Subject: Sanding arm for machine builders

Hello,

We supply finishing units to machine builders, who fit them into their own sanding cells. They now ask for one that works beside their operators without a fence. Please design a table-mounted six-axis collaborative robot arm with a sanding tool fitted. We expect to take 2,000 a year.

The arm must carry 5 kg at the tool face, with the load's centre up to 100 mm beyond it. It must reach at least 800 mm from the base axis to the last wrist axis. Every joint should manage 120°/s, and the base must turn 150° each way. Arm and sanding tool together may weigh 32 kg. The tool takes 3 inch discs, presses steadily with at least 40 N on flat and upright faces, and follows 15 mm of unevenness.

It runs two shifts a day, indoors, in sanding dust (IP54). Our cabinet gives 48 V, fused at 16 A, and a CAN bus through one M20 plug. A separate cable brings 24 V (1 A) and a second bus for the tool. The arm may draw 200 W on average. Air is 6 bar in a 6 mm hose. The table has four M8 threads, 15 mm deep, on a 146 mm circle, and two 6 mm dowels on the same circle. The tool face follows ISO 9409-1-50-4-M6. Beside it we need an M8 eight-pin socket with 24 V, 0.7 A, as some customers change to grippers.

When power goes off, no joint at rest may settle by more than 1°, and a trapped hand must be freed without power. Contact forces must meet ISO/TS 15066. The arm's own wiring must not catch on workpieces. A fitter must be able to change any joint on site with hand tools.

We understand that you machine and assemble in house, and buy in sheet metal, forgings, castings, plastics, rubber, extrusions, weldments, springs, electronics and coatings.

Kind regards

**Design reasoning**

## What 5 kg asks of each joint

The worst pose is the arm stretched out level. The load's centre then lies 408 + 376 + √(102.5² + 194²) = 1,003 mm from the shoulder, which gives 49 N × 1.003 m = 49 N m. I estimate 67 N m more for the arm's own links.

| Joint | Needs, held level | Gear, average / peak | Motor needs (80 % efficiency) | Motor gives |
|---|---|---|---|---|
| J2 | 116 N m | 133 / 207 | 1.20 N m | 1.7 N m at its plug's 15 A |
| J3 | about 50 N m | 133 / 207 | 0.5 N m | 1.7 N m, as J2 |
| J4 | 12.7 N m | 13.5 / 34 | 0.16 N m | 0.25 N m |
| J5 | about 10 N m | 13.5 / 34 | 0.12 N m | 0.25 N m |

J1 stands upright and J6 turns about the tool's axis, so both mostly accelerate. They take the same units as their neighbours.

## Six joints from two modules

Every joint is a T: a turning flange at one end of a barrel, a cap at the other and a port at the side. J1 to J3 are large (Ø116), J4 to J6 small (Ø76). Stacked this way, the forearm runs 121.5 mm beside the upper arm. The tubes pass with 121.5 − 43 − 37.5 = 41 mm between them.

| Choice | Taken | Rejected, and why |
|---|---|---|
| Joint sizes | three large, three small | six large: about 3.2 kg more at each wrist joint adds 77 N m at J2, which makes 193, well over 133 |
| Reducer | hollow strain wave gear, 121:1 and 101:1 | planetary: 5′ of play is 1.3 mm at 886 mm |
| Brake | pin between the points of a star | friction disc: it would not settle, but its ring magnet must share 15 mm with the motor encoder |
| Coupling | keyhole flange | plain flange: an M4 × 16 cannot enter a 4.6 mm spanner gap |
| Sanding force | air cylinder | spring: 2 N/mm changes the force by ±20 N over ±10 mm |

## Inside a joint

From flange to cap come gear, motor, brake and encoders, all round a wire tube that turns with the flange, and then the drive board. At 150°/s the large motor runs at 25 × 121 = 3,025 rpm of its 3,200.

The cam is screwed rigidly to the motor shaft, so the shaft must run on the gear's axis. Gear ring and both bearing flanges therefore sit in H7 bores of the housing with at least 0.005 mm play a side. Two lip seals, three O-rings and sealant keep the gear's grease in.

## Holding still without power

A solenoid holds the pin down. When power fails, a spring lifts it between the star's four points. The star sits on a slip clutch, which is there to spare the gear in a stop at speed. In a large joint the clutch slips at 2 × 0.35 × 105 N × 19 mm = 1.4 N m, or 169 N m at the joint before the gear's losses. That is above the 116 N m of load. But an arm that drives the gear backward must also overcome its losses, so the clutch slips only at about 169 / 0.8 = 211 N m, just over the gear's 207. A small joint slips at 25 N m, or 31 with losses, against 34. How much of this the rotor's inertia keeps off the gear has to be worked out, and the clutch spring changed if that is too little.

The price is settling. At worst the pin first rises under the edge of a point. The star then turns by 90° before the next point meets the pin, which is 0.74° at a large joint and 0.89° at a small one. With three points it would turn by 120°, or 1.19° at a small joint.

By then the load is moving, and the clutch slips until it has stopped it. Without losses that adds 0.74° × 116 / (169 − 116) = 1.63° at J2 and 0.89° × 12.7 / (25 − 12.7) = 0.92° at J4.

## Couplings that a fitter can undo

The neighbour's screws stand ready in its port. Their heads pass the wide holes, an 11° twist brings them over the slots, and a radial screw fixes the angle. Only the upper arm's collars take plain screws, which go in beside the tube. Eight M4 at 4,750 N, with friction 0.15 at 48.5 mm radius, hold 276 N m against a peak of 207. A rubber band closes the spanner gap, and its lip presses a sliding ring against the housing.

## Tubes and elbow

The upper arm tube is Ø86 × 4 mm. At its turned-down ends (Ø83.9, bore 78), 207 N m gives 14 MPa, so stiffness sets the wall. Each end is bonded over 22 mm and doweled, which keeps the joints' axes parallel.

The elbow turns the load path through 90° and steps the forearm back. Its hollow is wider than its mouths, so it needs a sand core.

## Pressing the disc

A Ø16 cylinder gives 45 N at 2.25 bar over a 20 mm stroke, on two Ø12 shafts in ball bushes. A force sensor sits above it, a proportional valve beside it and a rubber boot round the moving end.

With friction 0.5, the pad drags with 22.5 N at up to 378.5 mm from J5, or 8.5 N m. On flat work the push and the kit's weight, about 32 N, oppose each other at J4, which carries about 8.5 + (45 − 32) N × 0.1025 m = 10 N m. On upright faces the weight brings J5, while it lies level, to about 16 N m.

## Pieces

Module pieces come to 6,000 a year of each size, which pays for dies and moulds.

| Pieces | Material | Process and what it asks |
|---|---|---|
| Housings | A380 | die-cast with cores drafted by at least 1°, seats milled, powder coated |
| Elbow bend | A356 | sand cast on one core, ports milled, powder coated |
| Caps; sliding rings | PC-ABS; acetal | injection moulded; caps have 2° draft |
| Seam bands, boot | NBR | compression moulded |
| Cap gaskets; narrow bands | foam; NBR | die-cut |
| Output flanges | 7075-T6 | turned, milled, anodised |
| Hubs, bearing flanges | 6061-T6 | turned, drilled or milled |
| Foot, collars, forearm fittings, tool ring and body, carriage, mounting disc | 6061-T6 | turned, drilled or milled, anodised |
| Connector block, force unit's plates, sander adapter | 6061-T6 | milled, anodised |
| Arm tubes | 6061-T6 | drawn tube, machined, powder coated |
| Force unit's sleeve | 6063-T6 | extruded, sawn, anodised |
| Wire tubes | stainless 304 | ground all along for seal, bearing and encoder |
| Motor shafts, brake pins | C45 | turned, hardened, ground |
| Brake stars | C45 | stamped, hardened |
| Clutch plates; carriers | stainless 301; 5052-H32 | stamped |
| Brake springs | spring steel | coiled |
| Boards | FR4 | four layers, machine placed |

Gears, motors, bearings, seals, encoders, solenoids, clutch springs, connectors, force sensor, cylinder, valves, guides and sander are bought.

## Wires inside, air outside

Four wires, two for 48 V and two for the bus, run from board to board through the wire tubes. Power wires are 2.5 mm² as far as J3 and 1.3 mm² beyond, so the 16 A fuse protects them all. The tool board makes 24 V, 0.8 A for the M8 socket. The sanding tool's hose and signal cable run outside, tied once to each tube.

## Assembly and service

Each module is built and closed on the bench, all but its cap. The arm then goes up from the foot: feed the wires, enter, twist, locate, tighten. Bands and caps come last. The closed force unit hangs on a disc that stays on the sensor, by four screws reached from above.

## Check against the brief

- **2,000 a year:** the processes suit it, but the hours it takes in your machine shop and assembly have to be worked out.
- **5 kg, centre 100 mm out:** not shown yet. J4 is tightest, at 12.7 of 13.5 N m, which is too close for estimated link masses. The wrist's have to be worked out piece by piece.
- **Reach 800 mm:** met, 886.5.
- **120°/s:** met, 150 and 180.
- **Base ±150°:** the joint gives ±175°. The outside lines need slack at the table, to be tested.
- **32 kg:** met on estimate, 27.3.
- **40 N, 3 inch discs:** met on flat work, with 45 N and about 10 of 13.5 N m at J4. Missed at worst on upright faces, by estimate: J5 would carry about 16 N m when it lies level, and J4 about 16 + 45 N × 0.1025 m = 21 N m when J6 hangs below it, against an average of 13.5. With J5 upright and J6 above J4, J5 carries 8.5 N m and J4 about 16 − 45 N × 0.1025 m = 11 N m, to be confirmed with the kit's real weight. So the controller keeps to that posture on upright faces. J5's cap then hangs 102.5 + 59 = 161.5 mm below the disc's centre, so the reach this costs, above all near the table, has to be worked out.
- **15 mm of unevenness:** met, 20.
- **Two shifts:** to be tested.
- **IP54, 200 W, ISO/TS 15066:** to be tested. Collisions are sensed from motor current. At 150°/s J2 alone can move the last wrist axis at 2.3 m/s, so the speed that keeps contact forces within the limits has to be worked out first.
- **48 V, 16 A:** met only while the controller holds the six drives together under the fuse.
- **24 V, 1 A for the tool:** met. Force sensor, force valve and sander valve take 2 + 4 + 2 = 8 W, or 0.33 A.
- **6 bar in a 6 mm hose:** it connects, but I estimate only 3.5 to 4.2 bar at the tool while sanding. The sander then gives about two thirds of its torque. This stays open: please tell us whether that is enough for your work, or whether we may run a wider hose.
- **Table:** met; the M8 screws enter by 11.4 mm.
- **Tool face and socket:** met, 0.8 A.
- **Settling under 1°:** missed in the worst pose, by estimate. Until the pin catches, the large joints turn by 0.74° and the small ones by 0.89°, and the clutch plates' play on the shaft adds about 0.05°. The clutch's slip comes on top: without losses J2 settles by 0.74° + 1.63° = 2.37° and J4 by 0.89° + 0.92° = 1.81°. How much of that friction saves must be measured. How to slow a joint until its pin has caught, perhaps by shorting the motor's windings, has to be worked out. After a stop at speed the clutch slips further. At full speed a gap between two points is open for only 3.4 ms at a large joint and 2.6 ms at a small one. By calculation the pin then bites 1.2 or 0.6 mm past its chamfer; whether it catches must be tested.
- **Freeing a hand:** missed, as it is possible but slow. The cap must come off before a finger can press the brake's pin down, and the arm must be supported. Each cap needs a sealed, sunk push button over the pin, which frees the joint without tools and lets it lock again when let go. From the plunger's raised tail to the cap's top there are 13.9 mm at a large joint, but only 6.9 mm at a small one. How a button with at least 2.5 mm of travel, its seal and its return fit in there and still take a fingertip has to be worked out. Whether one person can press it under load while holding the arm must be tested.
- **Wiring:** met for the arm's own. The sanding tool's two lines can still catch. They need a cover that holds them close to the arm, which isn't in the model yet.
- **Changing a joint:** hand tools suffice; the time is to be tested.

There are no hard stops. Software limits protect the wires, and near the ends of J3 and J4 they must also keep the tool off the arm.

The model that follows has neither the buttons, nor the cover for the outside lines, nor a way to slow a joint until its pin has caught. It can't be released until all three are in, they and the brake's stars have passed their tests, and the wrist's masses, the clutches' slip, the safe speed and the reach left on upright faces have been worked out and found good enough.

design.py (build123d, millimetres) builds the pieces and their assembly, and ends with product, the parts list, where each made piece names the folder of its shop programs. Its other words: bodies: what moves as one, the first standing still; joins: how the copies of a body hold; joints: a tree, each at 0 in the pose drawn; stops: copies that meet at the end of a range; couples: gears, screws, belts and cables; springs: their two ends; cables: drawn only; order: each copy with the way it comes from, and how far; show: about six seconds of the product at work; stands: false if it is held, hung or bolted down; mounted: what a wall, door or bench holds; slings: cloth or cord fast to two bodies; part_of: the larger machine; yearly: how many are made in a year; spec: the ratings, loads, sizes and flows of such a product; drives: what moves each axis; tools: tool points with their payload; tolerances: datums, sizes and fits that matter, by piece. Part 1 of 4:

FILE: design.py
"""Six-axis collaborative arm for 5 kg, with force sensor, pneumatic force unit and orbital sander."""

import functools
import math
from collections import defaultdict, namedtuple
from types import SimpleNamespace

from build123d import *


# ---- Axes
SHOULDER_HEIGHT = 122
UPPER_ARM = 408
FOREARM = 376
SHOULDER_OFFSET = 140.5  # base axis to upper arm
ELBOW_OFFSET = 121.5  # upper arm back to forearm
WRIST_OFFSET = 102.5  # forearm to J5, and J4 to J6
TOOL_FACE = 94  # J5 to the tool face
TRAVEL = 175  # each way from the upright, stretched arm
POSE = (-7, 8, -116, 13, -125, 8)

# ---- Fits and threads
LEAD_IN = 0.4
PILOT = 0.02  # play a side of a spigot in its bore
REGISTER = 0.005  # play a side of the gear and both bearing flanges in the housing, which keeps the motor shaft on the gear's axis
GEAR_IN_LINE, IN_LINE = 0.025, 0.02  # diameters of the zones for the axis of the gear's seat, and of the flanges' and bearings' seats
COUPLING_PLAY = 0.05  # a side, of a flange in its port
BOND = 0.05  # glue line
GRIP = 0.006  # interference a side of a bearing seat
PRESS = 0.02  # interference a side of a tube in its hub
PITCH = {2: 0.4, 2.5: 0.45, 3: 0.5, 4: 0.7, 5: 0.8, 6: 1, 8: 1, 20: 1.5}  # M8 and M20 are the sockets' fine threads
CLEAR = {2: 2.4, 2.5: 2.9, 3: 3.4, 4: 4.5, 5: 5.5, 6: 6.6, 8: 9}
HEAD = {2: 3.8, 2.5: 4.5, 3: 5.5, 4: 7, 5: 8.5, 6: 10, 8: 13}  # ISO 4762 head, and ISO 4017 across flats
KEY = {2: 1.5, 2.5: 2, 3: 2.5, 4: 3, 5: 4, 6: 5, 8: 6}
DRILL_POINT = 140
DRAFT = 1

# ---- Joint modules, large and small: z is the joint's axis toward the cap, x the side port's axis
MODULE = dict(
    name=("Large", "Small"),
    r=(58, 38),  # barrel
    port_r=(57, 37),
    blend=(4, 4),  # between barrel and port
    front=(-62, -45),  # front face of the housing
    out=(71, 53),  # centre to the rim of the neighbour's port
    span=(SHOULDER_OFFSET, WRIST_OFFSET),
    rim=(48, 30),  # height of the slanted rim on the axis
    slant=(14, 15),
    crease=((-65, -58, -44, -39, -45, -54, -58), (-42, -38, -30, -29, -34, -40, -42)),  # wavy step, each 30 degrees from the port
    top=(79, 59),  # of the cap
    cap_wall=(2.5, 2),
    cap_edge=(6, 1.5),
    cap_fillet=(1.25, 1),  # of its inside corners, half the wall
    facet=((37, 10), (24, 20)),  # the cap's top falls away on both sides: from where, and how steeply
    bead=(2, 2.5),  # round the cap's rim
    bay=(10, 8.5),  # recess for a cap screw
    cap_seat=(77, 56.3),  # under the cap screws' heads
    post_r=(43, 29),
    post_angles=((45, 135, 225, 315), (60, 180, 300)),
    cap_post=(15, 8),
    screw=(4, 3),  # of coupling, gear and flanges
    flange_r=(54, 35),
    recess=(6, 5),  # of the port, for the flange
    gap=(4.6, 3.6),  # spanner gap
    gap_r=(42, 25),
    coupling_r=(48.5, 30.5),
    coupling_angles=([a for a in range(15, 360, 30) if a % 45], [a for a in range(0, 360, 30) if a % 180]),
    coupling_screw=(16, 12),
    coupling_washer=((8, 0.8), (6, 0.6)),  # captive, ISO 10673 type S; it passes the keyhole with the head
    coupling_thread=(12, 8),
    keyhole=(9, 7),
    locator=(3, 2.5),  # radial locating screw
    locator_angle=(7, 0),
    band=(6, 5),
    port_rings=((17, 20, 41, 44, 53), (11, 13, 25.5, 27.5, 34)),  # edges of the port's pockets
    port_rib=(3, 2),
    port_floor=(29, 22),
    open_pockets=(2, 4),  # inner pockets that are merged for the wires
    way=(18, 14),  # width of the wire way
    ratio=(121, 101),  # gears of 120 and 100 to 1 with the flexspline held
    gear_r=(55, 35),
    gear_length=(34, 23.5),
    gear_ring=(25, 16.5),  # width of its crossed roller bearing
    gear_screw_r=(51, 32),
    gear_screws=(12, 8),
    gear_screw=(35, 25),
    output_r=(42.5, 25),
    output_bore=(32, 18.5),
    output_screw_r=(38.5, 22),
    output_screw=(16, 14),
    cam_thread=(3, 2),
    cam_screw=(25, 16),
    disc=(4, 3),  # thickness of the front flange
    front_bearing=((30, 42, 7), (20, 32, 7)),
    rear_bearing=((25, 37, 7), (17, 26, 5)),
    rear_boss=(3, 0),  # sets that bearing toward the rotor, which gives the clutch spring its length
    tail_bearing=((17, 23, 4), (10, 15, 4)),  # on the wire tube
    seal_r=(18.5, 14),
    inner_seal_r=(16, 11),
    hub_o_ring=((19.5, 1.5), (12, 1)),  # bore and cord; round the hub's spigot
    output_o_ring=((66.5, 1.5), (38.5, 0.6)),  # in the gear maker's groove, under the output flange
    gear_o_ring=((92, 1.5), (56, 1)),  # in the front flange, under the gear ring
    stator_r=(42.5, 25),
    stator_bore=(31.5, 17.5),
    stack=((-9.5, 13.5), (-6, 2)),
    winding=(5.5, 4),
    stator_rim=(2.2, 1.6),
    rotor_bore=(25.5, 13),
    sleeve=(4, 3.5),  # wall round the stator
    wall=(3.5, 3),
    deck=(21.5, 8.5),  # seat of the rear flange
    deck_bore=(41, 24),
    deck_screw_r=(48, 28.5),
    deck_angles=((75, 165, 195, 285), (22.5, 112.5, 247.5, 337.5)),
    shaft_bore=(9, 5.5),
    tail_r=(11, 7),  # of the motor shaft
    shaft_flat=(0.8, 0.6),  # drives the clutch plates
    clutch_spring=((25.4, 28.6), (17.4, 19.8)),  # bore and outside of the wave spring
    clutch_strip=(0.6, 0.3),  # its thickness
    clutch_free=(11, 10),
    lining_bore=(17.5, 10.5),  # of the friction washers
    circlip=((21, 1.2, 4.2), (13.4, 1, 3.5)),  # DIN 471: groove, thickness and lug
    tube_bore=(7, 4.1),
    hub_r=(18, 13.5),
    hub_boss=(11, 7),
    hub_screw_r=(14, 10),
    pin_angle=(270, 240),
    reader_angle=(90, 120),
    encoder_r=(20.5, 13),
    board_r=(49, 33),
    wire=(2.6, 2.2),  # power wire
    phase_wire=(2.2, 1.3),
    riser=(46, 31),  # where the wires rise past the board
    notch=(40, 27),  # its width in carrier and board
    terminal=((9, 10, 11.4), (7.6, 7, 9.2)),  # depth, width and height of the screw terminal
    terminal_x=(22, 13),  # of the onward terminal
    terminal_pitch=(5, 3.5),
    feed_at=((31, -14.5), (18.5, -9)),  # the terminal that the port's wires enter
    bus_at=((33, 13), (20, 8.5)),
    motor_x=(13, 9),  # of the motor socket's pins
    motor_pins=((3.5, 1.9), (2.5, 1.2)),  # pitch and hole
    motor_pegs=((10, 13, 1), (7.2, 5, 1.7)),  # how far before the pins, how far apart, and their holes
    motor_plug=((24, 16.4, 5.4), (17, 8.5, 4)),
)
LARGE, SMALL = (SimpleNamespace(**{key: pair[k] for key, pair in MODULE.items()}) for k in (0, 1))
CREASE = 0.6  # depth of the wavy step
TWIST, PROUD = 11, 0.6  # of the keyhole coupling, and how far its plate stands out of the port
FACE_RING = (26, 0.4)  # radius and depth of the vee between the small flange's screws and its keyholes
CAST_STOCK = 0.5
GASKET, GASKET_GAP = 3, 2.1  # closed-cell foam
BAND_STRETCH, BAND_SQUEEZE = 0.02, 0.14  # the bands are drawn as made; only the forearm's, where nothing turns, are squeezed
LIP, LIP_ANGLE, LIP_RISE, LIP_ROOM = 0.8, 45, 1.5, 1  # of a seam band: thickness, slope, free and fitted height
BEAD_HEIGHT, BEAD_BLEND, SKIRT_GAP, SKIRT_PLAY = 4, 4, 0.3, 0.6  # the cap's bead hangs over the gasket as a skirt
BEAD_ROOT, SKIRT_ROOT, FACET_BLEND = 2, 0.5, 3  # radii: of the bead on the wall, beside the gasket's seat, and under the facets
VAULT_LAND = 0.3  # more wall under the facets, where the hollow runs out on the bosses' level
FLARE, FLARE_HEIGHT = 0.8, 6  # of the barrel under its rim
FRONT_BEAD = 4  # width of the ring round the large barrel's front
CAP_DRAFT = 2
RIB_PITCH, RIB_WIDTH, RIB_HEIGHT, RIB_COUNT, RIB_FIELD = 6, 3, 1, 18, 53
OVAL = (17, 38)  # plain field among the ribs
PANEL_R, PANEL, PANEL_TAPER = 33.5, 2, 0.5  # raised field of the small cap
REAR_FLANGE, REAR_SPIGOT = 6.5, 1.5
PRELOAD_GAP, WAVE_HEIGHT = 0.6, 0.8
SEAL_WIDTH = 4
O_SQUEEZE, O_GROOVE, HUB_LAND = 0.25, {0.6: 0.8, 1: 1.5, 1.5: 2}, 1.5  # of the O-rings: squeeze, the groove's width by cord, and the land before the hub's
LOWER_POST, MIDDLE_POST, STUD = 15, 12, 6
CARRIER, BOARD = 3, 1.6
HUB, HUB_SINK, HUB_LENGTH, BUSH_LENGTH = 2.5, 3, 11, 4
BEARING_FLANGE = (0.75, 0.8)  # of the tail bearing
STAR, STAR_POINTS, STAR_TOOTH = 2, 4, 6
LINING, CLUTCH_PLATE, CLUTCH_PLAY, CLUTCH_ROOM = 0.5, 0.8, 0.05, 0.5  # of the star's slip clutch
WAVES, WAVE_TURNS = 3.5, 7  # of the clutch spring: waves a turn, and turns between its flat ends
WAVE_FACTOR, SPRING_MODULUS, LINING_FRICTION = 3.88, 200000, 0.35
PIN_D, PIN_HEAD, PIN_LENGTH, PIN_STROKE, PIN_BORE = 5, 8, 7.5, 2.5, (3, 4)
PIN_OVERTRAVEL = 0.5  # between the lowered pin's head and the sleeve, so that the plunger always lands on its pole
PIN_SLEEVE, SLEEVE_SINK = (8, 8), 7  # drill bush DIN 179
SPRING_D, SPRING_WIRE, SPRING_COILS, SPRING_FREE = 2.7, 0.2, 8, 12
SPRING_FITTED = PIN_SLEEVE[1] - PIN_LENGTH + PIN_BORE[1]
SOLENOID, SOLENOID_EAR, SOLENOID_SCREWS, SOLENOID_OHMS = (10, 12, 11), 2, 18, 36
RELEASE_ROD, RELEASE_HEIGHT = 3, 3  # the plunger's tail, and how far it stands over the board when pressed
ENCODER, ENCODER_COLLAR = 5, (0.8, 0.5)
READER, READER_SCREWS, READER_GAP, MOTOR_READER, LEAD_HOLE = (8, 18, 5), 13, 0.4, 8, 8
BUS_WIRE, SIGNAL_LEAD, BRAKE_WIRE, WIRE_BEND = 1, 1.2, 0.8, 3.6  # bends in diameters
BUS_SOCKET, BUS_PITCH, BUS_ONWARD = (5, 5.8, 4.3), 1.25, (0, -13)
SIGNAL_SOCKET, SIGNAL_SIDE, BRAKE_SOCKET, BRAKE_SIDE = (6, 8, 3), 5.5, (6, 4, 3), 9.5  # they open toward the board's edge
for m in (LARGE, SMALL):
    m.port = m.span - m.out  # centre to the rim of its own port
    m.face = -m.out - m.recess  # of the output flange
    m.plate = PROUD - m.out  # back of its keyhole plate
    m.back = m.front - 0.5  # of the output flange, on the gear
    m.gear_end = m.back + m.gear_length
    m.shoulder = m.gear_end + m.disc
    m.shaft_end = m.gear_end - 3
    m.cam_screw_r = (m.front_bearing[0] / 2 + m.shaft_bore) / 2
    m.cam_seat = m.shaft_end + 2.5 * m.cam_thread - m.cam_screw
    m.front_seat = m.gear_end + SEAL_WIDTH + 1
    m.rear_face = m.deck - REAR_SPIGOT
    m.rear_seat = m.rear_face - m.rear_boss
    m.floor = m.deck + REAR_FLANGE
    m.pin_r = m.encoder_r + SOLENOID[0] / 2 + 1
    m.pin_seat = m.floor - SLEEVE_SINK + PIN_SLEEVE[1]
    m.star = m.pin_seat + PIN_STROKE
    m.clutch = (m.star - LINING - CLUTCH_PLATE, m.star + STAR + LINING + CLUTCH_PLATE)
    m.clutch_fitted = m.clutch[0] - m.rear_seat - m.rear_bearing[2]
    m.fast_ring = m.clutch[1] + m.circlip[1]
    m.groove = (m.clutch[1] - 0.1, m.fast_ring)
    m.carrier = m.floor + LOWER_POST
    m.board = m.carrier + CARRIER + MIDDLE_POST
    m.post_top = m.board + BOARD + m.cap_post
    m.tube_r = m.tail_bearing[0] / 2
    m.tube = (m.face + HUB_SINK + BUSH_LENGTH, m.carrier + CARRIER + BEARING_FLANGE[1] + ENCODER)
    m.lead_r = (m.stator_r + m.stator_bore) / 2
    m.socket_r = m.board_r - 7
    m.grommet_r = m.socket_r + 1.5
    m.reader_r = m.encoder_r + READER_GAP + READER[0] / 2
    m.gear_angles = [(k + 0.5) * 360 / m.gear_screws for k in range(m.gear_screws)]
    m.port_plane = Plane((m.port, 0, 0), x_dir=(0, 0, 1), z_dir=(1, 0, 0))
    m.rim_plane = Plane(Pos(0, 0, m.rim) * Rot(0, -m.slant, 0))

# ---- Foot
FOOT_R, FOOT_FLANGE, FOOT_BOLT_R, FOOT_BOLT, FOOT_DOWEL = 86, 22, 73, 8, 6
FOOT_BOLT_LENGTH, FOOT_WASHER = 35, 1.6
TABLE = FOOT_BOLT_LENGTH - FOOT_FLANGE - FOOT_WASHER  # the table's top lies this far over the tips of the foot's bolts
FOOT_BORE, FOOT_RELIEF, FOOT_FLOOR = 41, (58, 2), 6
FOOT_HEIGHT = SHOULDER_HEIGHT - LARGE.out
FOOT_PLANE = Plane((0, 0, FOOT_HEIGHT), x_dir=(0, 1, 0))
BLOCK_X, BLOCK_Z, BLOCK_WIDTH, BLOCK_EDGE = (56, 84), (14, 48), 36, 2
PLUG_HEIGHT, PLUG_THREAD, PLUG_WAY = 31, 20, 16
BLOCK_SCREWS = [(70, -13), (70, 13)]

# ---- Upper arm, elbow and forearm
UPPER_R, COLLAR, COLLAR_LIP = 43, 28, 44.5
UPPER_BORE, UPPER_SPIGOT, LAP = 39, 42, 22
COLLAR_SEAT = 6  # under the screw heads
TUBE_PIN = 4  # a dowel through each bonded lap sets the joints' axes parallel and locks the lap
UPPER_PIN, FORE_PIN = (0, 5, 16), (90, 11, 8)  # angle, distance from the tube's end and length
PIN_SPOT_FACE = (6, 3)  # diameter and depth; the dowel's drill starts square on the collar's taper
UPPER_LENGTH = UPPER_ARM - 2 * (LARGE.port + COLLAR - LAP)
FORE_R, BEND_REACH, FORE_GAP = 37.5, 76, 3
FORE_BORE, FORE_SEAT, FITTING_BORE = 33, 34, 21
BEND_DROP = ELBOW_OFFSET - LARGE.out
FORE_LENGTH = FOREARM - BEND_REACH - SMALL.port - 2 * FORE_GAP
BEND_PLANE = Plane((BEND_REACH, 0, -BEND_DROP), x_dir=(0, 0, 1), z_dir=(1, 0, 0))
BEND_ROWS = [  # the sections that steer it, each from the outside of the bend (x, z) to its inside (x, z), and half its width
    (-LARGE.port_r, 0, LARGE.port_r, 0, LARGE.port_r), (-57, -42, 57, -7, 57), (-24, -91, 60, -12, 44),
    (BEND_REACH, -BEND_DROP - FORE_R, BEND_REACH, FORE_R - BEND_DROP, FORE_R)]
BEND_WALL, BEND_MOUTHS, BEND_RINGS = 5, (42, 25), (21.5, 16)
LABEL, LABEL_AT, LABEL_ANGLE = (72, 72), 202, 132
TIE_WIDTH, TIE, TIE_HEADS = 4.8, 1.3, ((-20, 190), (170, -25))  # each loop is two ties joined
UPPER_TIE, FORE_TIE = (290, 250), (200, -65)  # along the link, and the side on which the lines run
HOSE, SIGNAL_CABLE, LINES_APART = 6, 5, 5.5
LINE_TIES = (((60, 60, 588), 0), ((-220, 40, 482), 16))  # where hose and cable are tied together, and their slope there

# ---- Tool end, from the tool face upward; ISO 9409-1-50-4-M6
TOOL_R, TOOL_RING, TOOL_RING_BORE, TOOL_SCREW_R = 37.5, 12, 23, 30.5
TOOL_BODY = TOOL_FACE - SMALL.out - TOOL_RING
TOOL_RING_ANGLE, TOOL_SOCKET_ANGLE, TOOL_SOCKET_HEIGHT = -120, 90, 22
ISO_RIM, ISO_RECESS, ISO_BOLT_R, ISO_SCREW = (31.5, 6), (15.75, 6.5), 25, 6
TOOL_ROOM, TOOL_FLOOR, TOOL_POST, TOOL_POST_R, TOOL_BOARD_R = 27, 14, 5, 21, 26
TOOL_POST_ANGLES = (30, 150, 270)
TOOL_PLUG, TOOL_PLUG_PITCH, TOOL_PLUG_HOLE = (20, 8, 8.5), 3.96, 1.7  # JST VH
TOOL_PLUG_R, TOOL_PLUG_ANGLES = 15.5, (210, 330)  # of supply and bus
IO_SOCKET, IO_SOCKET_Y = (4.3, 10, 3), 17

# ---- Sanding kit, from the tool face downward
SENSOR_R, SENSOR = 33, 34
UNIT, UNIT_CORNER, UNIT_TOP, UNIT_SLEEVE, UNIT_BOTTOM, UNIT_SCREWS = 110, 4, 16, 78, 10, 92
UNIT_WALL, UNIT_SPIGOT = 2.5, 2  # the spigots locate sleeve and sensor
UNIT_PILOT = UNIT / 2 - UNIT_WALL - 0.1
MOUNT_R, MOUNT, MOUNT_SCREW_R, MOUNT_POCKET = 50, 5, 44, (36, 6.5)  # the disc on the sensor, and the room for its screws' heads
UNIT_END = SENSOR + UNIT_TOP + UNIT_SLEEVE + UNIT_BOTTOM
CARRIAGE_R, CARRIAGE, CARRIAGE_GAP = 38, 11, 16
BOOT_SEAT, BOOT_LENGTH, BOOT_FOLDS = 50, 24.5, 3
BOOT_CREST, BOOT_VALLEY = (52, 2.5), (40, 1.2)  # radius of the first fold's corner, and its step to the next
BOOT_WALL, BOOT_BEND, BOOT_CUFF, CUFF_WALL, CUFF_GRIP, CUFF_TIE = 0.8, 0.65, 4, 1.5, 0.2, 2.5
BOOT_WAY = (-28, -22)  # the hole through which the boot breathes into the box
CUFF_GROOVE = (0.6, 2)  # depth and width, for the bead in each cuff
STROKE, GUIDE_Y, GUIDE, GUIDE_SOCKET, GUIDE_BUSH, GUIDE_SHOULDER = 20, 30.5, (12, 85), 4, (21, 57), 1.5
CYLINDER, CYLINDER_SCREWS, PISTON, PISTON_ROD = (29, 35 + STROKE), 18, 16, 8  # ISO 21287
ROD_END, CYLINDER_PORTS = 5 + STROKE / 2, (6, CYLINDER[1] - 6)  # ISO 21287
CYLINDER_SCREW, CYLINDER_THREAD = 4, 10  # in its body and in its rod
ROD_SPACER = (4.3, 8, UNIT_SPIGOT + UNIT_BOTTOM + CARRIAGE_GAP - ROD_END)
WORK_BAR, MOST_BAR = 2.25, 3.5  # in the cylinder: for steady sanding, and the end of the force valve's range
VALVE, VALVE_AT, VALVE_SCREWS, VALVE_PORTS, VALVE_INLET = (18, 50, 45), (34, -7.5), 36, (20, 37), 19
SANDER_VALVE, SANDER_COIL = (20, 38, 15), 20
ELBOW, ELBOW_AXIS, ELBOW_REACH, INNER_HOSE = 10.5, 12, 18.5, 4  # push-in elbow M5
LINK_BEND, LINK_ANGLE, PUSH_IN = 20, 70, 14  # the short hose from the sander's valve to the union
GLAND_AT, FEED_AT, INLET_AT, OUTLET_AT = (-28, 15), (9, 10), (9, 29), (-11, 29)  # across and up the sleeve's side
SENSOR_GLAND_AT, VENT_AT, VENT_THREAD, VENT_BORE = (22, 68), (-22, 55), 20, 16  # across and up its back
INLET_HOLE, INLET_REACH, WALL_FITTING, Y_LEGS = 12, 22, 16, 13
PORT_O_RING, PORT_COLLAR, PORT_STUD, PORT_DEPTH = (13, 1.5), (9, 1), 12, 10  # of the sander valve's two fittings and their ports
FEED_STUD, FEED_END, FEED_BORE = 10, 14, 2.5  # the reducing union's thread, its inner mouth and the bore between its two hose stops
GLAND_SEAL, VENT_SEAL, GLAND_GAP = (INLET_HOLE, 15, 1), (VENT_THREAD, 24, 1), 0.8  # sealing washers, and their thickness when squeezed
ADAPTER, ADAPTER_SIDE, ADAPTER_SCREW_R = 12, 78, 18
SANDER, SANDER_HEIGHT, SANDER_CORNER, SANDER_SCREWS, SANDER_NOTCH = 80, 73, 3, 64, (16, 14, 46)
SANDER_SINK = (9.5, 5.5)  # the screws' heads lie sunk in the roofs of the notches
SANDER_TOP = UNIT_END + CARRIAGE_GAP + CARRIAGE + ADAPTER
SANDER_PORTS, SANDER_PORT_Z = (-14, 12), -28
PAD_R, PAD, PAD_DROP = 38, 12, 84
PAD_ORBIT, DISC = 2.5, 1.5
PAD_SHAFT, COUNTERWEIGHT = (10, 14), (16, 26, 1)


# ---- Features that many pieces share

Holes = namedtuple("Holes", "plane spots d depth kind through sink", defaults=("plain", False, None))
"""Holes that go into a plane. kind: plain, tap, ream, or bore with a flat floor; sink: a counterbore's diameter and depth, or a countersink's diameter and 0."""

UP = (Align.CENTER, Align.CENTER, Align.MIN)
DOWN = (Align.CENTER, Align.CENTER, Align.MAX)


def polar(r, angle):
    return r * math.cos(math.radians(angle)), r * math.sin(math.radians(angle))


def around(r, angles):
    return [polar(r, a) for a in angles]


def corners(side):
    return [(x * side / 2, y * side / 2) for x, y in ((1, 1), (-1, 1), (-1, -1), (1, -1))]


def astride(r, angle, apart):
    """Two spots on either side of a radius."""
    (x, y), (u, v) = polar(r, angle), polar(apart / 2, angle + 90)
    return [(x - u, y - v), (x + u, y + v)]


def from_above(z, spots, *rest, **more):
    return Holes(Plane.XY.offset(z), spots, *rest, **more)


def from_below(z, spots, *rest, **more):
    return Holes(Plane((0, 0, z), x_dir=(1, 0, 0), z_dir=(0, 0, -1)), [(x, -y) for x, y in spots], *rest, **more)


def from_outside(r, angle, z, *rest, on=Plane.XY, **more):
    return Holes(Plane(on.location * Rot(0, 0, angle) * Pos(r, 0, z) * Rot(0, 90, 0)), [(0, 0)], *rest, **more)


def drilled(holes):
    """Diameter and full depth of the drill."""
    if holes.kind == "tap":
        return holes.d - PITCH[holes.d], holes.depth + (0 if holes.through else 2 * PITCH[holes.d])
    if holes.kind == "ream":
        return round(holes.d) - 0.25, holes.depth + (0 if holes.through else 1)
    if holes.kind == "bore":
        return holes.d - 0.5, holes.depth
    return holes.d, holes.depth


def outline(points):
    """A closed run of (x, y, signed radius of the arc that ends there). A corner's third size is its chamfer, or its radius if negative."""
    run = []
    for before, here, after in zip(points[-1:] + points[:-1], points, points[1:] + points[:1]):
        if len(here) == 2:
            run.append((*here, 0))
            continue
        at, size = Vector(here[:2]), here[2]
        back, on = (Vector(before[:2]) - at).normalized(), (Vector(after[:2]) - at).normalized()
        reach = size if size > 0 else -size / math.tan(math.radians(back.get_angle(on)) / 2)
        a, b = at + back * reach, at + on * reach
        run += [(a.X, a.Y, 0), (b.X, b.Y, 0 if size > 0 else math.copysign(size, on.cross(back).Z))]
    return run


def face_of(points, plane=Plane.XY):
    run = outline(points)
    with BuildSketch(plane) as sketch:
        with BuildLine():
            for a, b in zip(run[-1:] + run, run):
                RadiusArc(a[:2], b[:2], -b[2]) if b[2] else Line(a[:2], b[:2])
        make_face()
    return sketch.sketch


def turn(profile, mode=Mode.ADD, on=Plane.XY):
    """Revolves a half section of (r, z) about the normal of a plane."""
    return revolve(on.location * face_of(profile, Plane.XZ), Axis(on.origin, on.z_dir), mode=mode)


def drill(*sets):
    for holes in sets:
        d, depth = drilled(holes)
        point = 0 if holes.through or holes.kind == "bore" else d / 2 / math.tan(math.radians(DRILL_POINT / 2))
        wall = [(holes.d / 2, 0)]
        if holes.sink:
            wide, deep = holes.sink
            wall = [(wide / 2, 0), (wide / 2, -deep), (holes.d / 2, -deep)] if deep else [(wide / 2, 0), (holes.d / 2, (holes.d - wide) / 2)]
        core = [(d / 2, -holes.depth), (d / 2, -depth)] if depth > holes.depth else []
        tool = turn([(0, 0), *wall, (holes.d / 2, -holes.depth), *core, (0, -depth - point)], Mode.PRIVATE)
        add([holes.plane.location * Pos(*spot) * tool for spot in holes.spots], mode=Mode.SUBTRACT)


def ring_section(inner, outer, low, high):
    return [(inner, low), (outer, low), (outer, high), (inner, high)]


def face_groove(bore, cord, face):
    """Inner and outer radius, mouth and floor of an O-ring's groove in a face that looks toward -z."""
    middle, half = (bore + cord) / 2, O_GROOVE[cord] / 2
    return middle - half, middle + half, face, face + cord * (1 - O_SQUEEZE)


def turned_piece(profile, *holes):
    with BuildPart() as piece:
        turn(profile)
        drill(*holes)
    return piece.part


def lean(length, angle=DRAFT):
    return length * math.tan(math.radians(angle))


def square(side, corner):
    return [(x, y, corner) for x, y in corners(side)]


# ---- The keyhole coupling

def port_holes(m, on, through=None):
    """Threads for the coupling screws, and the hole for the locating screw in the port's rim."""
    return [Holes(on.offset(-m.recess), around(m.coupling_r, m.coupling_angles), m.screw, through or m.coupling_thread, "tap", bool(through)),
            from_outside(m.port_r + 0.8, m.locator_angle, -m.recess / 2, m.locator + 0.2, m.port_r + 1.2 - m.flange_r, on=on, through=True)]


def port_recess(m, on):
    turn([(0, -m.recess), (m.flange_r, -m.recess), (m.flange_r, -LEAD_IN), (m.flange_r + LEAD_IN, 0), (m.r + 2, 0), (m.r + 2, 3), (0, 3)], Mode.SUBTRACT, on)


def locating_thread(m, rim):
    return from_outside(m.flange_r, m.locator_angle, rim - m.recess / 2, m.locator, 7, "tap")


def keyholes(m, low, high):
    with BuildSketch() as one:
        SlotArc(Edge.make_circle(m.coupling_r, start_angle=0, end_angle=TWIST), CLEAR[m.screw])
        with Locations(polar(m.coupling_r, TWIST)):
            Circle(m.keyhole / 2)
    extrude([Pos(0, 0, low) * Rot(0, 0, a) * one.face() for a in m.coupling_angles], high - low, dir=(0, 0, 1), mode=Mode.SUBTRACT)


# ---- Housing

def crease_line(m, r, shift):
    heights = m.crease + m.crease[-2:0:-1]
    fine = Edge.make_spline([Vector(*polar(1, 30 * k), z) for k, z in enumerate(heights)], periodic=True, parameters=list(range(13)))
    return [Vector(*polar(r, 10 * k), fine.geom_adaptor().Value(k / 3).Z() + shift) for k in range(36)]


@functools.cache
def housing_skin(name):
    """Barrel and port as cast, blended, with the wavy step and the slanted, flared rim."""
    m = LARGE if name == LARGE.name else SMALL
    low = m.front - 15
    with BuildPart() as skin:
        with Locations((0, 0, low)):
            Cylinder(m.r, m.top - low, align=UP, rotation=(0, 0, 180))
        with BuildSketch(m.port_plane.offset(CAST_STOCK)):
            Circle(m.port_r)
        extrude(amount=-m.port - CAST_STOCK)
        fillet([e for e in skin.edges() if e.geom_type not in (GeomType.CIRCLE, GeomType.LINE)], m.blend)
        inner, outer = crease_line(m, m.r - 2 * CREASE, -4), crease_line(m, m.r + CREASE / 2, 1)
        rows = [[Vector(p.X, p.Y, low - 1) for p in inner], inner, outer, [Vector(2 * p.X, 2 * p.Y, p.Z) for p in outer], [Vector(2 * p.X, 2 * p.Y, 1) for p in outer]]
        behind = Solid.make_loft([Wire([Edge.make_spline(row, periodic=True, parameters=list(range(37)))]) for row in rows], ruled=True)
        add(Rot(0, 0, 180) * turn(ring_section(m.r - CREASE, m.r + 1, low, 0), Mode.PRIVATE) - behind, mode=Mode.SUBTRACT)
        loft([rim_ellipse(m, m.r + more, h) for more, h in ((-FLARE / 2, -FLARE_HEIGHT), (FLARE, -FLARE_HEIGHT / 4), (FLARE, 1))], ruled=True)
        if m is LARGE:
            turn([(0, low), (m.r - CREASE / 4, low), (m.r - CREASE / 4, m.front + FRONT_BEAD), (m.r - 2 * CREASE, m.front + FRONT_BEAD + 1), (0, m.front + FRONT_BEAD + 1)])
        split(bisect_by=Plane.XY.offset(m.front - CAST_STOCK))
        split(bisect_by=m.rim_plane, keep=Keep.BOTTOM)
    return skin.part


def sector(inner, outer, span, rib, corner):
    """The pocket between two ribs, about +x."""
    with BuildSketch() as pocket:
        Circle(outer)
        Circle(inner, mode=Mode.SUBTRACT)
        apex = rib / 2 / math.sin(math.radians(span / 2))
        x, y = polar(2 * outer, span / 2)
        Polygon((-apex, 0), (-apex - x, y), (-apex - x, -y), align=None, mode=Mode.INTERSECT)
        fillet(pocket.vertices(), corner)
    return Rot(0, 0, 180) * pocket.face()


def front_core(m):
    """The rooms of gear and stator as cast."""
    start, shoulder, ledge, end = m.front - CAST_STOCK, m.shoulder - CAST_STOCK, m.stack[1] - CAST_STOCK, m.deck + CAST_STOCK
    steps = []
    for r, low, high in ((m.gear_r, start, shoulder), (m.stator_r, shoulder, ledge), (m.deck_bore, ledge, end)):
        steps += [(r - 0.3, low), (r - 0.3 - lean(high - low), high)]
    return turned_piece([(0, start), *steps, (0, end)])


def rear_core(m):
    """The room under the cap, and the pockets between the ribs round the stator."""
    deck, room = m.deck + CAST_STOCK, m.r - m.wall
    with BuildPart() as core:
        turn([(0, deck), (room - 0.3, deck), (room - 0.3 + lean(m.top - deck), m.top), (0, m.top)], on=Plane.XY.rotated((0, 0, 180)))
        pocket = Pos(0, 0, deck) * sector(m.stator_r + m.sleeve, room - 0.8, 360 / m.gear_screws, m.sleeve, 1.5)
        pocket = extrude(-pocket, deck - m.shoulder - m.sleeve, taper=DRAFT, mode=Mode.PRIVATE)
        with PolarLocations(0, m.gear_screws):
            add(pocket)
        with Locations([(*spot, deck) for spot in around(m.deck_screw_r, m.deck_angles)]):  # screw bosses
            Cone(4.2 + lean(deck - m.shoulder), 4.2, deck - m.shoulder, align=DOWN, mode=Mode.SUBTRACT)
        with Locations([(*spot, m.shoulder) for spot in around(m.gear_screw_r, m.gear_angles)]):
            Cone(m.screw + 0.6, m.screw + 0.2, 11, align=UP, mode=Mode.SUBTRACT)
    return core.part


def port_core(m):
    """The pockets between the port's rings and ribs, and the wire way to the room under the cap."""
    eye, a, b, c, d = m.port_rings
    face = m.port_plane.offset(CAST_STOCK - m.recess)
    depth = face.origin.X - m.port_floor
    with BuildSketch() as way:
        Circle(eye)
        add(sector(eye - 4, b, 30 * m.open_pockets, m.port_rib, 1.5))
        fillet([v for v in way.vertices() if v.X > 0 and abs(v.Y) > 1 and abs(math.hypot(v.X, v.Y) - eye) < 0.01], 2)
    with BuildSketch() as window:
        with Locations(((m.deck + b) / 2, 0)):
            RectangleRounded(b - m.deck - 4, m.way, 2)
    with BuildPart() as core:
        sunk = lambda shape, deep: extrude(-shape, deep, taper=1.5 * DRAFT, mode=Mode.PRIVATE)
        for angle in range(m.coupling_angles[0], m.coupling_angles[0] + 360, 30):
            before, after = (m.screw + 3.4 if (angle + k) % 360 in m.coupling_angles else m.port_rib for k in (0, 30))  # ribs with a screw are thicker
            add(face.location * Rot(0, 0, angle + 15 + math.degrees((before - after) / 4 / m.coupling_r)) * sunk(sector(c, d, 30, (before + after) / 2, 1.5), depth))
        inner = sunk(sector(a, b, 30, m.port_rib, 1.5), depth)
        add([face.location * Rot(0, 0, angle) * inner for angle in range(15 + 15 * m.open_pockets, 360 - 15 * m.open_pockets, 30)])
        add(face.location * sunk(way.face(), depth))
        Cylinder(m.r, 4 * m.r, rotation=(0, 0, 180), mode=Mode.SUBTRACT)
        add(face.location * sunk(window.face(), face.origin.X - m.r + m.wall + 2))
        turn([(0, 0), (m.flange_r - 0.5, 0), (m.flange_r - 0.3, m.recess), (0, m.recess)], on=face)
    return core.part


def housing_holes(m):
    return [from_below(m.shoulder, around(m.gear_screw_r, m.gear_angles), m.screw, m.gear_screw - m.gear_ring - m.disc + 1.2, "tap"),
            from_above(m.deck, around(m.deck_screw_r, m.deck_angles), 4, 6.7, "tap"), *port_holes(m, m.port_plane)]


def housing(m):
    with BuildPart() as piece:
        add(housing_skin(m.name))
        for core in (front_core(m), rear_core(m), port_core(m)):
            add(core, mode=Mode.SUBTRACT)
        seat, deck_r = m.stator_r + BOND / 2, m.r - m.wall - 0.5
        turn([(0, m.front - 2), (m.r + 2, m.front - 2), (m.r + 2, m.front), (m.gear_r, m.front, LEAD_IN), (m.gear_r, m.shoulder), (seat, m.shoulder, LEAD_IN), (seat, m.stack[1]),
              (m.deck_bore, m.stack[1]), (m.deck_bore, m.deck, LEAD_IN), (deck_r, m.deck), (deck_r, m.deck + 1), (0, m.deck + 1)], Mode.SUBTRACT)
        port_recess(m, m.port_plane)
        drill(*housing_holes(m))
    return piece.part


# ---- Cap, gasket and seam

def cut_facets(m, inset):
    edge, slope = m.facet
    for side in (1, -1):
        split(bisect_by=Plane(Pos(0, side * (edge - lean(inset, slope / 2)), m.top - inset) * Rot(-side * slope, 0, 0)), keep=Keep.BOTTOM)


def cap_r(m, z):
    """Of the cap's drafted wall."""
    return m.r - lean(z - m.rim + lean(m.r, m.slant), CAP_DRAFT)


def cap_body(m):
    """The cap's outside, from a plane parallel to the rim upward."""
    shoulder = m.top - PANEL * (m is SMALL)
    wall = [(0, 0), (cap_r(m, 0), 0), (cap_r(m, shoulder), shoulder, -m.cap_edge)]
    panel = [(PANEL_R + PANEL_TAPER, shoulder, -m.cap_fillet), (PANEL_R, m.top, -1)] * (m is SMALL)
    with BuildPart() as body:
        turn([*wall, *panel, (0, m.top)])
        cut_facets(m, 0)
        split(bisect_by=m.rim_plane.offset(SKIRT_GAP), keep=Keep.TOP)
    return body.part


def rim_ellipse(m, r, height):
    """A round of the barrel as the slanted rim cuts it, lifted along the axis."""
    with BuildSketch(Plane(Pos(0, 0, height / math.cos(math.radians(m.slant))) * m.rim_plane.location)) as sketch:
        Ellipse(r / math.cos(math.radians(m.slant)), r)
    return sketch.sketch.face()


def screw_bay(m, width, z, depth):
    """A drafted tongue from each cap screw to the cap's wall."""
    with BuildSketch(Plane.XY.offset(z)) as bay:
        with Locations((m.post_r + m.r / 4, 0)):
            SlotCenterToCenter(m.r / 2, width)
    return extrude(-bay.sketch.face(), depth, taper=CAP_DRAFT, mode=Mode.PRIVATE)


def cap_outside(m):
    with BuildPart() as outside:
        add(cap_body(m))
        loft([rim_ellipse(m, r, h) for r, h in ((m.r + m.bead, SKIRT_GAP), (m.r + m.bead - 0.2, BEAD_HEIGHT), (m.r - 2, BEAD_HEIGHT + BEAD_BLEND))], ruled=True)
        fillet(outside.edges(Select.LAST).filter_by(lambda e: e.is_closed).sort_by(Axis.Z)[-1], BEAD_ROOT)
        if m is LARGE:
            with BuildSketch(Plane.XY.offset(m.top + RIB_HEIGHT)):
                with GridLocations(RIB_PITCH, 0, RIB_COUNT, 1):
                    Rectangle(RIB_WIDTH, 2 * m.r)
                Circle(RIB_FIELD, mode=Mode.INTERSECT)
                for x in (RIB_PITCH * (k - 2.5) for k in range(6)):
                    with Locations((x, 0)):
                        Rectangle(RIB_PITCH, 2 * OVAL[1] * math.sqrt(1 - (x / OVAL[0]) ** 2), mode=Mode.SUBTRACT)
                with Locations(around(m.post_r, m.post_angles)):
                    Circle(m.bay / 2 + 0.5, mode=Mode.SUBTRACT)
            extrude(amount=-m.cap_edge)
            cut_facets(m, -RIB_HEIGHT)
            with Locations([(*spot, m.cap_seat) for spot in around(m.post_r, m.post_angles)]):
                Cone(m.bay / 2, m.bay / 2 + 0.2, 4, align=UP, mode=Mode.SUBTRACT)
        else:
            with BuildPart(mode=Mode.PRIVATE) as bay:
                add(screw_bay(m, m.bay, m.top, m.top - m.cap_seat))
                fillet(bay.edges().group_by(Axis.Z)[0], m.cap_fillet)
            add([Rot(0, 0, a) * bay.part for a in m.post_angles], mode=Mode.SUBTRACT)
    return outside.part


def cap_vault(m):
    """The hollow under the cap's top, between the screw bosses."""
    low, top = m.post_top - 2 * m.cap_wall, m.top - m.cap_wall
    r = PANEL_R - m.cap_wall if m is SMALL else cap_r(m, top) - m.cap_edge + m.cap_fillet
    with BuildPart() as vault:
        turn([(0, low), (r + PANEL_TAPER, low), (r, top), (0, top)])
        boss = screw_bay(m, m.bay + 2 * m.cap_wall, m.top, m.top - low)
        add([Rot(0, 0, a) * boss for a in m.post_angles], mode=Mode.SUBTRACT)
        fillet(vault.edges().group_by(Axis.Z)[-1], m.cap_fillet)
        cut_facets(m, m.cap_wall + VAULT_LAND)
    return vault.part


def cap_room(m):
    with BuildPart() as rebate:
        loft([rim_ellipse(m, m.r + SKIRT_PLAY + lean(GASKET_GAP, CAP_DRAFT), 0), rim_ellipse(m, m.r + SKIRT_PLAY, GASKET_GAP)], ruled=True)
        fillet(rebate.faces().sort_by(Axis.Z)[-1].edges(), SKIRT_ROOT)
    with BuildPart() as room:
        turn([(0, 0), *[(cap_r(m, z) - m.cap_wall, z) for z in (0, m.post_top)], (0, m.post_top)])
        cut_facets(m, m.cap_wall)
        fillet(room.edges().filter_by(Axis.X), FACET_BLEND)
        fillet(room.faces().filter_by(GeomType.CONE).edges().filter_by(lambda e: e.center().Z > m.rim), m.cap_fillet)
        split(bisect_by=m.rim_plane, keep=Keep.TOP)
        add([rebate.part, cap_vault(m)])
        with Locations([(*spot, m.post_top) for spot in around(m.post_r, m.post_angles)]):
            Cylinder(CLEAR[3] / 2, m.cap_seat - m.post_top, align=UP)
    return room.part


def cap(m):
    with BuildPart() as piece:
        add(cap_outside(m))
        add(cap_room(m), mode=Mode.SUBTRACT)
    return piece.part


def gasket(m):
    stretch = 1 / math.cos(math.radians(m.slant))
    with BuildPart() as piece:
        with BuildSketch():
            Ellipse(m.r * stretch, m.r)
            Ellipse((m.r - m.wall) * stretch, m.r - m.wall, mode=Mode.SUBTRACT)
        extrude(amount=GASKET)
    return piece.part


def sliding_ring_profile(m):
    """The seam band presses it against the housing."""
    return ring_section(m.flange_r + 0.2, m.port_r + 0.3, m.band - m.out + LIP_ROOM, m.front)


def seam_band_profile(m):
    """Only its thin lip presses the sliding ring, with about 65 N or 40 N: the seam drags 0.7 or 0.3 N m."""
    bore, r, top = round(m.flange_r * (1 - BAND_STRETCH), 1), m.port_r + 0.1, m.band - m.out
    tip, (down, inward) = r - lean(LIP_RISE, 90 - LIP_ANGLE), polar(LIP, LIP_ANGLE)
    return [(bore, -m.out), (r, -m.out), (r, top), (tip, top + LIP_RISE), (tip - inward, top + LIP_RISE - down), (r - LIP / math.sin(math.radians(LIP_ANGLE)), top), (bore, top)]


# ---- Output side

def output_flange_profile(m):
    r, gap, spigot, seat = m.flange_r - COUPLING_PLAY, m.plate, m.output_bore - PILOT, m.face + HUB_SINK + HUB
    return [(m.hub_r + 0.2, m.face, LEAD_IN), (r, m.face, LEAD_IN), (r, gap), (m.gap_r, gap), (m.gap_r, gap + m.gap), (r, gap + m.gap), (r, m.back, LEAD_IN),
            (spigot, m.back), (spigot, m.back + 2, LEAD_IN), (m.hub_boss, m.back + 2), (m.hub_boss, seat, LEAD_IN), (m.hub_r + 0.2, seat)]


def hub_spots(m):
    return around(m.hub_screw_r, range(45, 360, 90))


def output_flange_holes(m):
    return [from_below(m.face, around(m.output_screw_r, m.gear_angles), CLEAR[m.screw], m.back - m.face, through=True, sink=(HEAD[m.screw] + 0.5, m.screw + 0.5)),
            from_below(m.face + HUB_SINK + HUB, hub_spots(m), 2.5, 6.3, "tap"), locating_thread(m, -m.out)]


def output_flange(m):
    with BuildPart() as piece:
        turn(output_flange_profile(m))
        keyholes(m, m.face, m.plate)
        if m is SMALL:
            r, depth = FACE_RING
            turn([(r - depth, m.face), (r + depth, m.face), (r, m.face + depth)], Mode.SUBTRACT)
        drill(*output_flange_holes(m))
    return piece.part


def hub_profile(m):
    z, boss, seat = m.face + HUB_SINK, m.hub_boss - PILOT, m.tube_r - PILOT / 2 - PRESS
    return [(m.tube_bore, z, LEAD_IN), (m.hub_r, z, LEAD_IN), (m.hub_r, z + HUB), (boss, z + HUB), (boss, z + HUB_LENGTH, LEAD_IN), (seat, z + HUB_LENGTH, LEAD_IN),
            (seat, m.tube[0]), (m.tube_bore, m.tube[0])]


def hub_holes(m):
    return [from_below(m.face + HUB_SINK, hub_spots(m), CLEAR[2.5], HUB, through=True)]


def hub_groove(m):
    """Root radius and both flanks of the O-ring's groove."""
    cord, low = m.hub_o_ring[1], m.face + HUB_SINK + HUB + HUB_LAND
    return m.hub_boss - cord * (1 - O_SQUEEZE), low, low + O_GROOVE[cord]


def output_hub(m):
    root, *flanks = hub_groove(m)
    with BuildPart() as piece:
        turn(hub_profile(m))
        turn(ring_section(root, m.hub_boss, *flanks), Mode.SUBTRACT)
        drill(*hub_holes(m))
    return piece.part


def wire_tube_profile(m, stock=0):
    """Ground all along, for hub, inner seal, tail bearing and encoder ring."""
    r = m.tube_r + (stock or -PILOT / 2)
    return [(m.tube_bore, m.tube[0]), (r, m.tube[0], LEAD_IN + stock), (r, m.tube[1], LEAD_IN + stock), (m.tube_bore, m.tube[1])]


# ---- Motor shaft and its flanges

def front_flange_profile(m):
    _, outer, width = m.front_bearing
    r, seat, end, web = m.gear_r - REGISTER, outer / 2 + PILOT, m.front_seat + width, m.seal_r - 1
    return [(m.seal_r, m.gear_end, LEAD_IN), (r, m.gear_end, LEAD_IN), (r, m.shoulder, LEAD_IN), (outer / 2 + m.disc - 1, m.shoulder), (outer / 2 + m.disc - 1, end, LEAD_IN),
            (seat, end, LEAD_IN), (seat, m.front_seat), (web, m.front_seat), (web, m.gear_end + SEAL_WIDTH), (m.seal_r, m.gear_end + SEAL_WIDTH)]


def front_flange_holes(m):
    return [from_below(m.gear_end, around(m.gear_screw_r, m.gear_angles), CLEAR[m.screw], m.disc, through=True)]


def front_flange(m):
    with BuildPart() as piece:
        turn(front_flange_profile(m))
        turn(ring_section(*face_groove(*m.gear_o_ring, m.gear_end)), Mode.SUBTRACT)
        drill(*front_flange_holes(m))
    return piece.part


def rear_flange_profile(m):
    bore, outer, width = m.rear_bearing
    r, spigot, mouth, ledge = m.r - m.wall - 1, m.deck_bore - REGISTER, bore / 2 + 2.5, m.rear_seat + width + PRELOAD_GAP
    crown = [(outer / 2 + 3, m.floor), (outer / 2 + 3, ledge + 2, LEAD_IN), (mouth, ledge + 2)] if ledge + 2 > m.floor else [(mouth, m.floor)]
    boss = [(outer / 2 + 3, m.rear_seat, LEAD_IN), (outer / 2 + 3, m.rear_face)] if m.rear_boss else []
    return [(outer / 2, m.rear_seat, LEAD_IN), *boss, (spigot, m.rear_face, LEAD_IN), (spigot, m.deck), (r, m.deck, LEAD_IN), (r, m.floor, LEAD_IN), *crown,
            (mouth, ledge), (outer / 2, ledge)]


def rear_flange_holes(m):
    return [from_above(m.floor, around(m.deck_screw_r, m.deck_angles), CLEAR[4], REAR_FLANGE, through=True),
            from_above(m.floor, around(m.post_r, m.post_angles), 3, REAR_FLANGE + REAR_SPIGOT, "tap", True),
            from_above(m.floor, [polar(m.pin_r, m.pin_angle)], PIN_SLEEVE[0], SLEEVE_SINK, "bore")]


def wire_notch(m, start, width):
    return [(m.r + 4, width / 2), (start, width / 2, -3.5), (start, -width / 2, -3.5), (m.r + 4, -width / 2)]


def rear_flange(m):
    with BuildPart() as piece:
        turn(rear_flange_profile(m))
        extrude(face_of(wire_notch(m, m.lead_r - 3.5, m.way - 2)), m.top, dir=(0, 0, 1), mode=Mode.SUBTRACT)
        drill(*rear_flange_holes(m))
    return piece.part


def motor_shaft_profile(m, stock=0):
    front, rear, seat = m.front_bearing[0] / 2 + GRIP + stock, m.rear_bearing[0] / 2 + GRIP + stock, m.rotor_bore - PILOT
    stop, low, high, end = m.front_seat + m.front_bearing[2], m.stack[0] - 2, m.stack[1] + 2, m.fast_ring + ENCODER
    tail, root, step = m.tail_r - PILOT / 2, m.circlip[0] / 2, m.clutch[0] - CLUTCH_ROOM
    return [(m.shaft_bore, m.shaft_end), (front, m.shaft_end, 0.3 + stock), (front, stop), (front - stock + 1.5, stop), (front - stock + 1.5, low - 1.5), (m.rotor_bore + 1, low - 1.5), (m.rotor_bore + 1, low),
            (seat, low), (seat, high, LEAD_IN), (rear - stock + 1.2, high), (rear - stock + 1.2, m.rear_seat), (rear, m.rear_seat), (rear, step, 0.3 + stock), (tail, step),
            (tail, m.groove[0]), (root, m.groove[0]), (root, m.groove[1]), (tail, m.groove[1]), (tail, end, 0.3), (m.shaft_bore, end)]


def motor_shaft_holes(m):
    return [from_below(m.shaft_end, around(m.cam_screw_r, range(45, 360, 90)), m.cam_thread, m.cam_seat + m.cam_screw - m.shaft_end + 1, "tap")]


def motor_shaft(m):
    with BuildPart() as piece:
        turn(motor_shaft_profile(m))
        with Locations((m.shaft_flat - m.tail_r, 0, m.clutch[0] - CLUTCH_ROOM)):
            Box(2, 2 * m.tail_r, 20, align=(Align.MAX, Align.CENTER, Align.MIN), mode=Mode.SUBTRACT)
        drill(*motor_shaft_holes(m))
    return piece.part


# ---- Brake, carrier and drive board

def brake_star(m):
    """It slips at 1.39 or 0.25 N m between two narrow friction washers, which are bonded to the rims of the clutch plates."""
    tip, root = m.pin_r - 1.7, m.pin_r - PIN_HEAD / 2 - 2
    with BuildPart() as piece:
        with BuildSketch(Plane(Rot(0, 0, m.pin_angle))) as sketch:  # its x axis runs to the pin, midway between two points
            Circle(root)
            with PolarLocations(tip / 2, STAR_POINTS, 180 / STAR_POINTS):
                RectangleRounded(tip, STAR_TOOTH, 1)
            fillet([v for v in sketch.vertices() if abs(math.hypot(v.X, v.Y) - root) < 0.01 and abs(v.Y) > 0.01], 1)
        extrude(amount=STAR)
        with BuildSketch():
            Circle(m.tail_r + 0.1)
        extrude(amount=STAR, mode=Mode.SUBTRACT)
    return piece.part


def clutch_plate(m):
    with BuildPart() as piece:
        with BuildSketch():
            Circle(m.encoder_r)
            Circle(m.tail_r + CLUTCH_PLAY, mode=Mode.SUBTRACT)
            with Locations((m.shaft_flat - m.tail_r - CLUTCH_PLAY, 0)):
                Rectangle(2 * m.shaft_flat, m.tail_r, align=(Align.MAX, Align.CENTER))
        extrude(amount=CLUTCH_PLATE)
    return piece.part

def brake_pin_profile(stock=0):
    r = PIN_D / 2 - PILOT + stock
    return [(0, -PIN_LENGTH), (r, -PIN_LENGTH, LEAD_IN + stock), (r, PIN_OVERTRAVEL), (PIN_HEAD / 2, PIN_OVERTRAVEL), (PIN_HEAD / 2, STAR, 0.3), (0, STAR)]


BRAKE_PIN_HOLES = [from_above(STAR, [(0, 0)], 2, STAR), from_below(-PIN_LENGTH, [(0, 0)], *PIN_BORE)]


def make_brake_pin():
    """The plunger enters its head and the spring its foot; it is solid where it leaves the sleeve."""
    return turned_piece(brake_pin_profile(), *BRAKE_PIN_HOLES)


def make_brake_spring():
    """0.98 N with the pin down and 0.65 N with it up. It lifts pin and plunger from under a point through the star's whole thickness in 3.9 ms.
    At the joint's full speed the gap between two points is open for 3.4 or 2.6 ms, and the pin bites 1.2 or 0.6 past its chamfer. At 300 degrees a second hardly more than the chamfer would enter."""
    return turned_piece(ring_section(SPRING_D / 2 - SPRING_WIRE, SPRING_D / 2, 0, SPRING_FITTED))


def carrier_punched(m):
    """For the brake pin's head."""
    return [from_above(CARRIER, [polar(m.pin_r, m.pin_angle)], PIN_HEAD + 1, CARRIER, through=True)]


def carrier_holes(m):
    """For the posts, the motor encoder's lead, the solenoid, the readers and the tail bearing, which is set in retaining compound."""
    return [from_above(CARRIER, around(m.post_r, m.post_angles), 3.2, CARRIER, through=True),
            from_above(CARRIER, astride(m.grommet_r, m.reader_angle, 2 * SIGNAL_SIDE)[:1], LEAD_HOLE, CARRIER, through=True),
            from_above(CARRIER, astride(m.pin_r, m.pin_angle, SOLENOID_SCREWS), 2, CARRIER, "tap", True),
            from_above(CARRIER, astride(m.reader_r, m.reader_angle, READER_SCREWS), 2.2, CARRIER, through=True),
            from_above(CARRIER, [(0, 0)], m.tail_bearing[1] + PILOT, CARRIER, "ream", True)]


def carrier(m):
    with BuildPart() as piece:
        with BuildSketch():
            Circle(m.r - m.wall - 1)
            add(face_of(wire_notch(m, m.lead_r - 3.5, m.notch)), mode=Mode.SUBTRACT)
        extrude(amount=CARRIER)
        drill(*carrier_punched(m), *carrier_holes(m))
    return piece.part


def drive_board(m):
    with BuildPart() as piece:
        with BuildSketch():
            Circle(m.board_r)
            add(face_of(wire_notch(m, m.riser - 4.5, m.notch)), mode=Mode.SUBTRACT)
            Circle(m.tube_bore + 0.5, mode=Mode.SUBTRACT)
            with Locations(around(m.post_r, m.post_angles)):
                Circle(1.6, mode=Mode.SUBTRACT)
            with Locations(polar(m.pin_r, m.pin_angle)):
                Circle(RELEASE_ROD / 2 + 0.5, mode=Mode.SUBTRACT)
            with Locations((m.motor_x, 0)), GridLocations(0, m.motor_pins[0], 1, 3):
                Circle(m.motor_pins[1] / 2, mode=Mode.SUBTRACT)
            with Locations(astride(m.motor_x + m.motor_pegs[0], 0, m.motor_pegs[1])):
                Circle(m.motor_pegs[2] / 2, mode=Mode.SUBTRACT)
        extrude(amount=BOARD)
    return piece.part


# ---- Foot

FOOT_PROFILE = [(FOOT_RELIEF[0], 0), (FOOT_R, 0, 1), (FOOT_R, FOOT_FLANGE, 1), (LARGE.port_r, FOOT_FLANGE, -1), (LARGE.port_r, FOOT_HEIGHT, LEAD_IN), (LARGE.flange_r, FOOT_HEIGHT, LEAD_IN),
                (LARGE.flange_r, FOOT_HEIGHT - LARGE.recess), (FOOT_BORE, FOOT_HEIGHT - LARGE.recess, LEAD_IN), (FOOT_BORE, FOOT_FLOOR), (0, FOOT_FLOOR), (0, FOOT_RELIEF[1]), FOOT_RELIEF]
FOOT_HOLES = [from_below(0, around(FOOT_BOLT_R, range(45, 360, 90)), CLEAR[FOOT_BOLT], FOOT_FLANGE, through=True),
              from_below(0, around(FOOT_BOLT_R, (90, 270)), FOOT_DOWEL, FOOT_FLANGE, "ream", True),
              from_below(0, BLOCK_SCREWS, CLEAR[4], BLOCK_Z[0], through=True, sink=(8, 5)),
              from_outside(BLOCK_X[0], 0, PLUG_HEIGHT, PLUG_WAY, BLOCK_X[0] - FOOT_BORE + 2, through=True), *port_holes(LARGE, FOOT_PLANE)]
BLOCK_SEAT = [(FOOT_R + 12, BLOCK_WIDTH / 2 + 0.1), (BLOCK_X[0], BLOCK_WIDTH / 2 + 0.1, -5.5), (BLOCK_X[0], -BLOCK_WIDTH / 2 - 0.1, -5.5), (FOOT_R + 12, -BLOCK_WIDTH / 2 - 0.1)]
BLOCK_OUTLINE = [(BLOCK_X[1], BLOCK_WIDTH / 2, BLOCK_EDGE), (BLOCK_X[0], BLOCK_WIDTH / 2, -6), (BLOCK_X[0], -BLOCK_WIDTH / 2, -6), (BLOCK_X[1], -BLOCK_WIDTH / 2, BLOCK_EDGE)]
BLOCK_HOLES = [from_below(BLOCK_Z[0], BLOCK_SCREWS, 4, 8.5, "tap"), from_outside(BLOCK_X[1], 0, PLUG_HEIGHT, PLUG_THREAD, BLOCK_X[1] - BLOCK_X[0], "tap", True)]


def make_foot():
    with BuildPart() as piece:
        turn(FOOT_PROFILE)
        extrude(face_of(BLOCK_SEAT, Plane.XY.offset(BLOCK_Z[0])), FOOT_HEIGHT, dir=(0, 0, 1), mode=Mode.SUBTRACT)
        drill(*FOOT_HOLES)
    return piece.part


def make_connector_block():
    with BuildPart() as piece:
        extrude(face_of(BLOCK_OUTLINE, Plane.XY.offset(BLOCK_Z[0])), BLOCK_Z[1] - BLOCK_Z[0], dir=(0, 0, 1))
        drill(*BLOCK_HOLES)
    return piece.part


# ---- Upper arm

def pin_hole(outer, inner, angle, z, spot_face=None):
    return from_outside(outer, angle, z, TUBE_PIN, outer - inner + 1, "ream", True, spot_face)


COLLAR_PROFILE = [(UPPER_BORE, -LARGE.recess, LEAD_IN), (LARGE.flange_r - COUPLING_PLAY, -LARGE.recess, LEAD_IN), (LARGE.flange_r - COUPLING_PLAY, 0.1), (LARGE.port_r, 0.1, LEAD_IN), (LARGE.port_r, 12, -20),
                  (COLLAR_LIP, COLLAR - 3, -5), (COLLAR_LIP, COLLAR, LEAD_IN), (UPPER_SPIGOT, COLLAR, LEAD_IN), (UPPER_SPIGOT, COLLAR - LAP), (UPPER_BORE, COLLAR - LAP)]
COLLAR_HOLES = [from_above(COLLAR, around(LARGE.coupling_r, LARGE.coupling_angles), CLEAR[4], COLLAR + LARGE.recess, through=True, sink=(HEAD[4] + 0.5, COLLAR - COLLAR_SEAT)),
                locating_thread(LARGE, 0), pin_hole(LARGE.port_r, UPPER_SPIGOT, UPPER_PIN[0], COLLAR - LAP + UPPER_PIN[1], PIN_SPOT_FACE)]
UPPER_PROFILE = [(UPPER_BORE, 0), (UPPER_SPIGOT - BOND, 0, 0.6), (UPPER_SPIGOT - BOND, LAP + 0.2), (UPPER_R, LAP + 0.2), (UPPER_R, UPPER_LENGTH - LAP - 0.2),
                 (UPPER_SPIGOT - BOND, UPPER_LENGTH - LAP - 0.2), (UPPER_SPIGOT - BOND, UPPER_LENGTH, 0.6), (UPPER_BORE, UPPER_LENGTH)]
UPPER_HOLES = [pin_hole(UPPER_SPIGOT, UPPER_BORE, UPPER_PIN[0], z) for z in (UPPER_PIN[1], UPPER_LENGTH - UPPER_PIN[1])]


def make_collar():
    return turned_piece(COLLAR_PROFILE, *COLLAR_HOLES)


def make_upper_arm_tube():
    return turned_piece(UPPER_PROFILE, *UPPER_HOLES)


# ---- Elbow bend and forearm

def bend_body(inset):
    """Two mirrored faces that flow from the round of the large port to the round of the tube."""
    net = []
    for x0, z0, x1, z1, half in BEND_ROWS:
        a, b = Vector(x0, 0, z0), Vector(x1, 0, z1)
        inward = (b - a).normalized() * inset
        a, b, out = a + inward * 1.2, b - inward, Vector(0, 2 * (half - inset), 0)
        net.append([a, a + out, b + out, b])
    side = Face.make_bezier_surface(net, [[1, 1 / 3, 1 / 3, 1]] * len(net))
    sides = [side, side.mirror(Plane.XZ)]
    ends = [Face(rim) for rim in Wire.combine([e for face in sides for e in face.edges() if abs(e.center().Y) > 1])]
    return Solid(Shell(sides + ends))
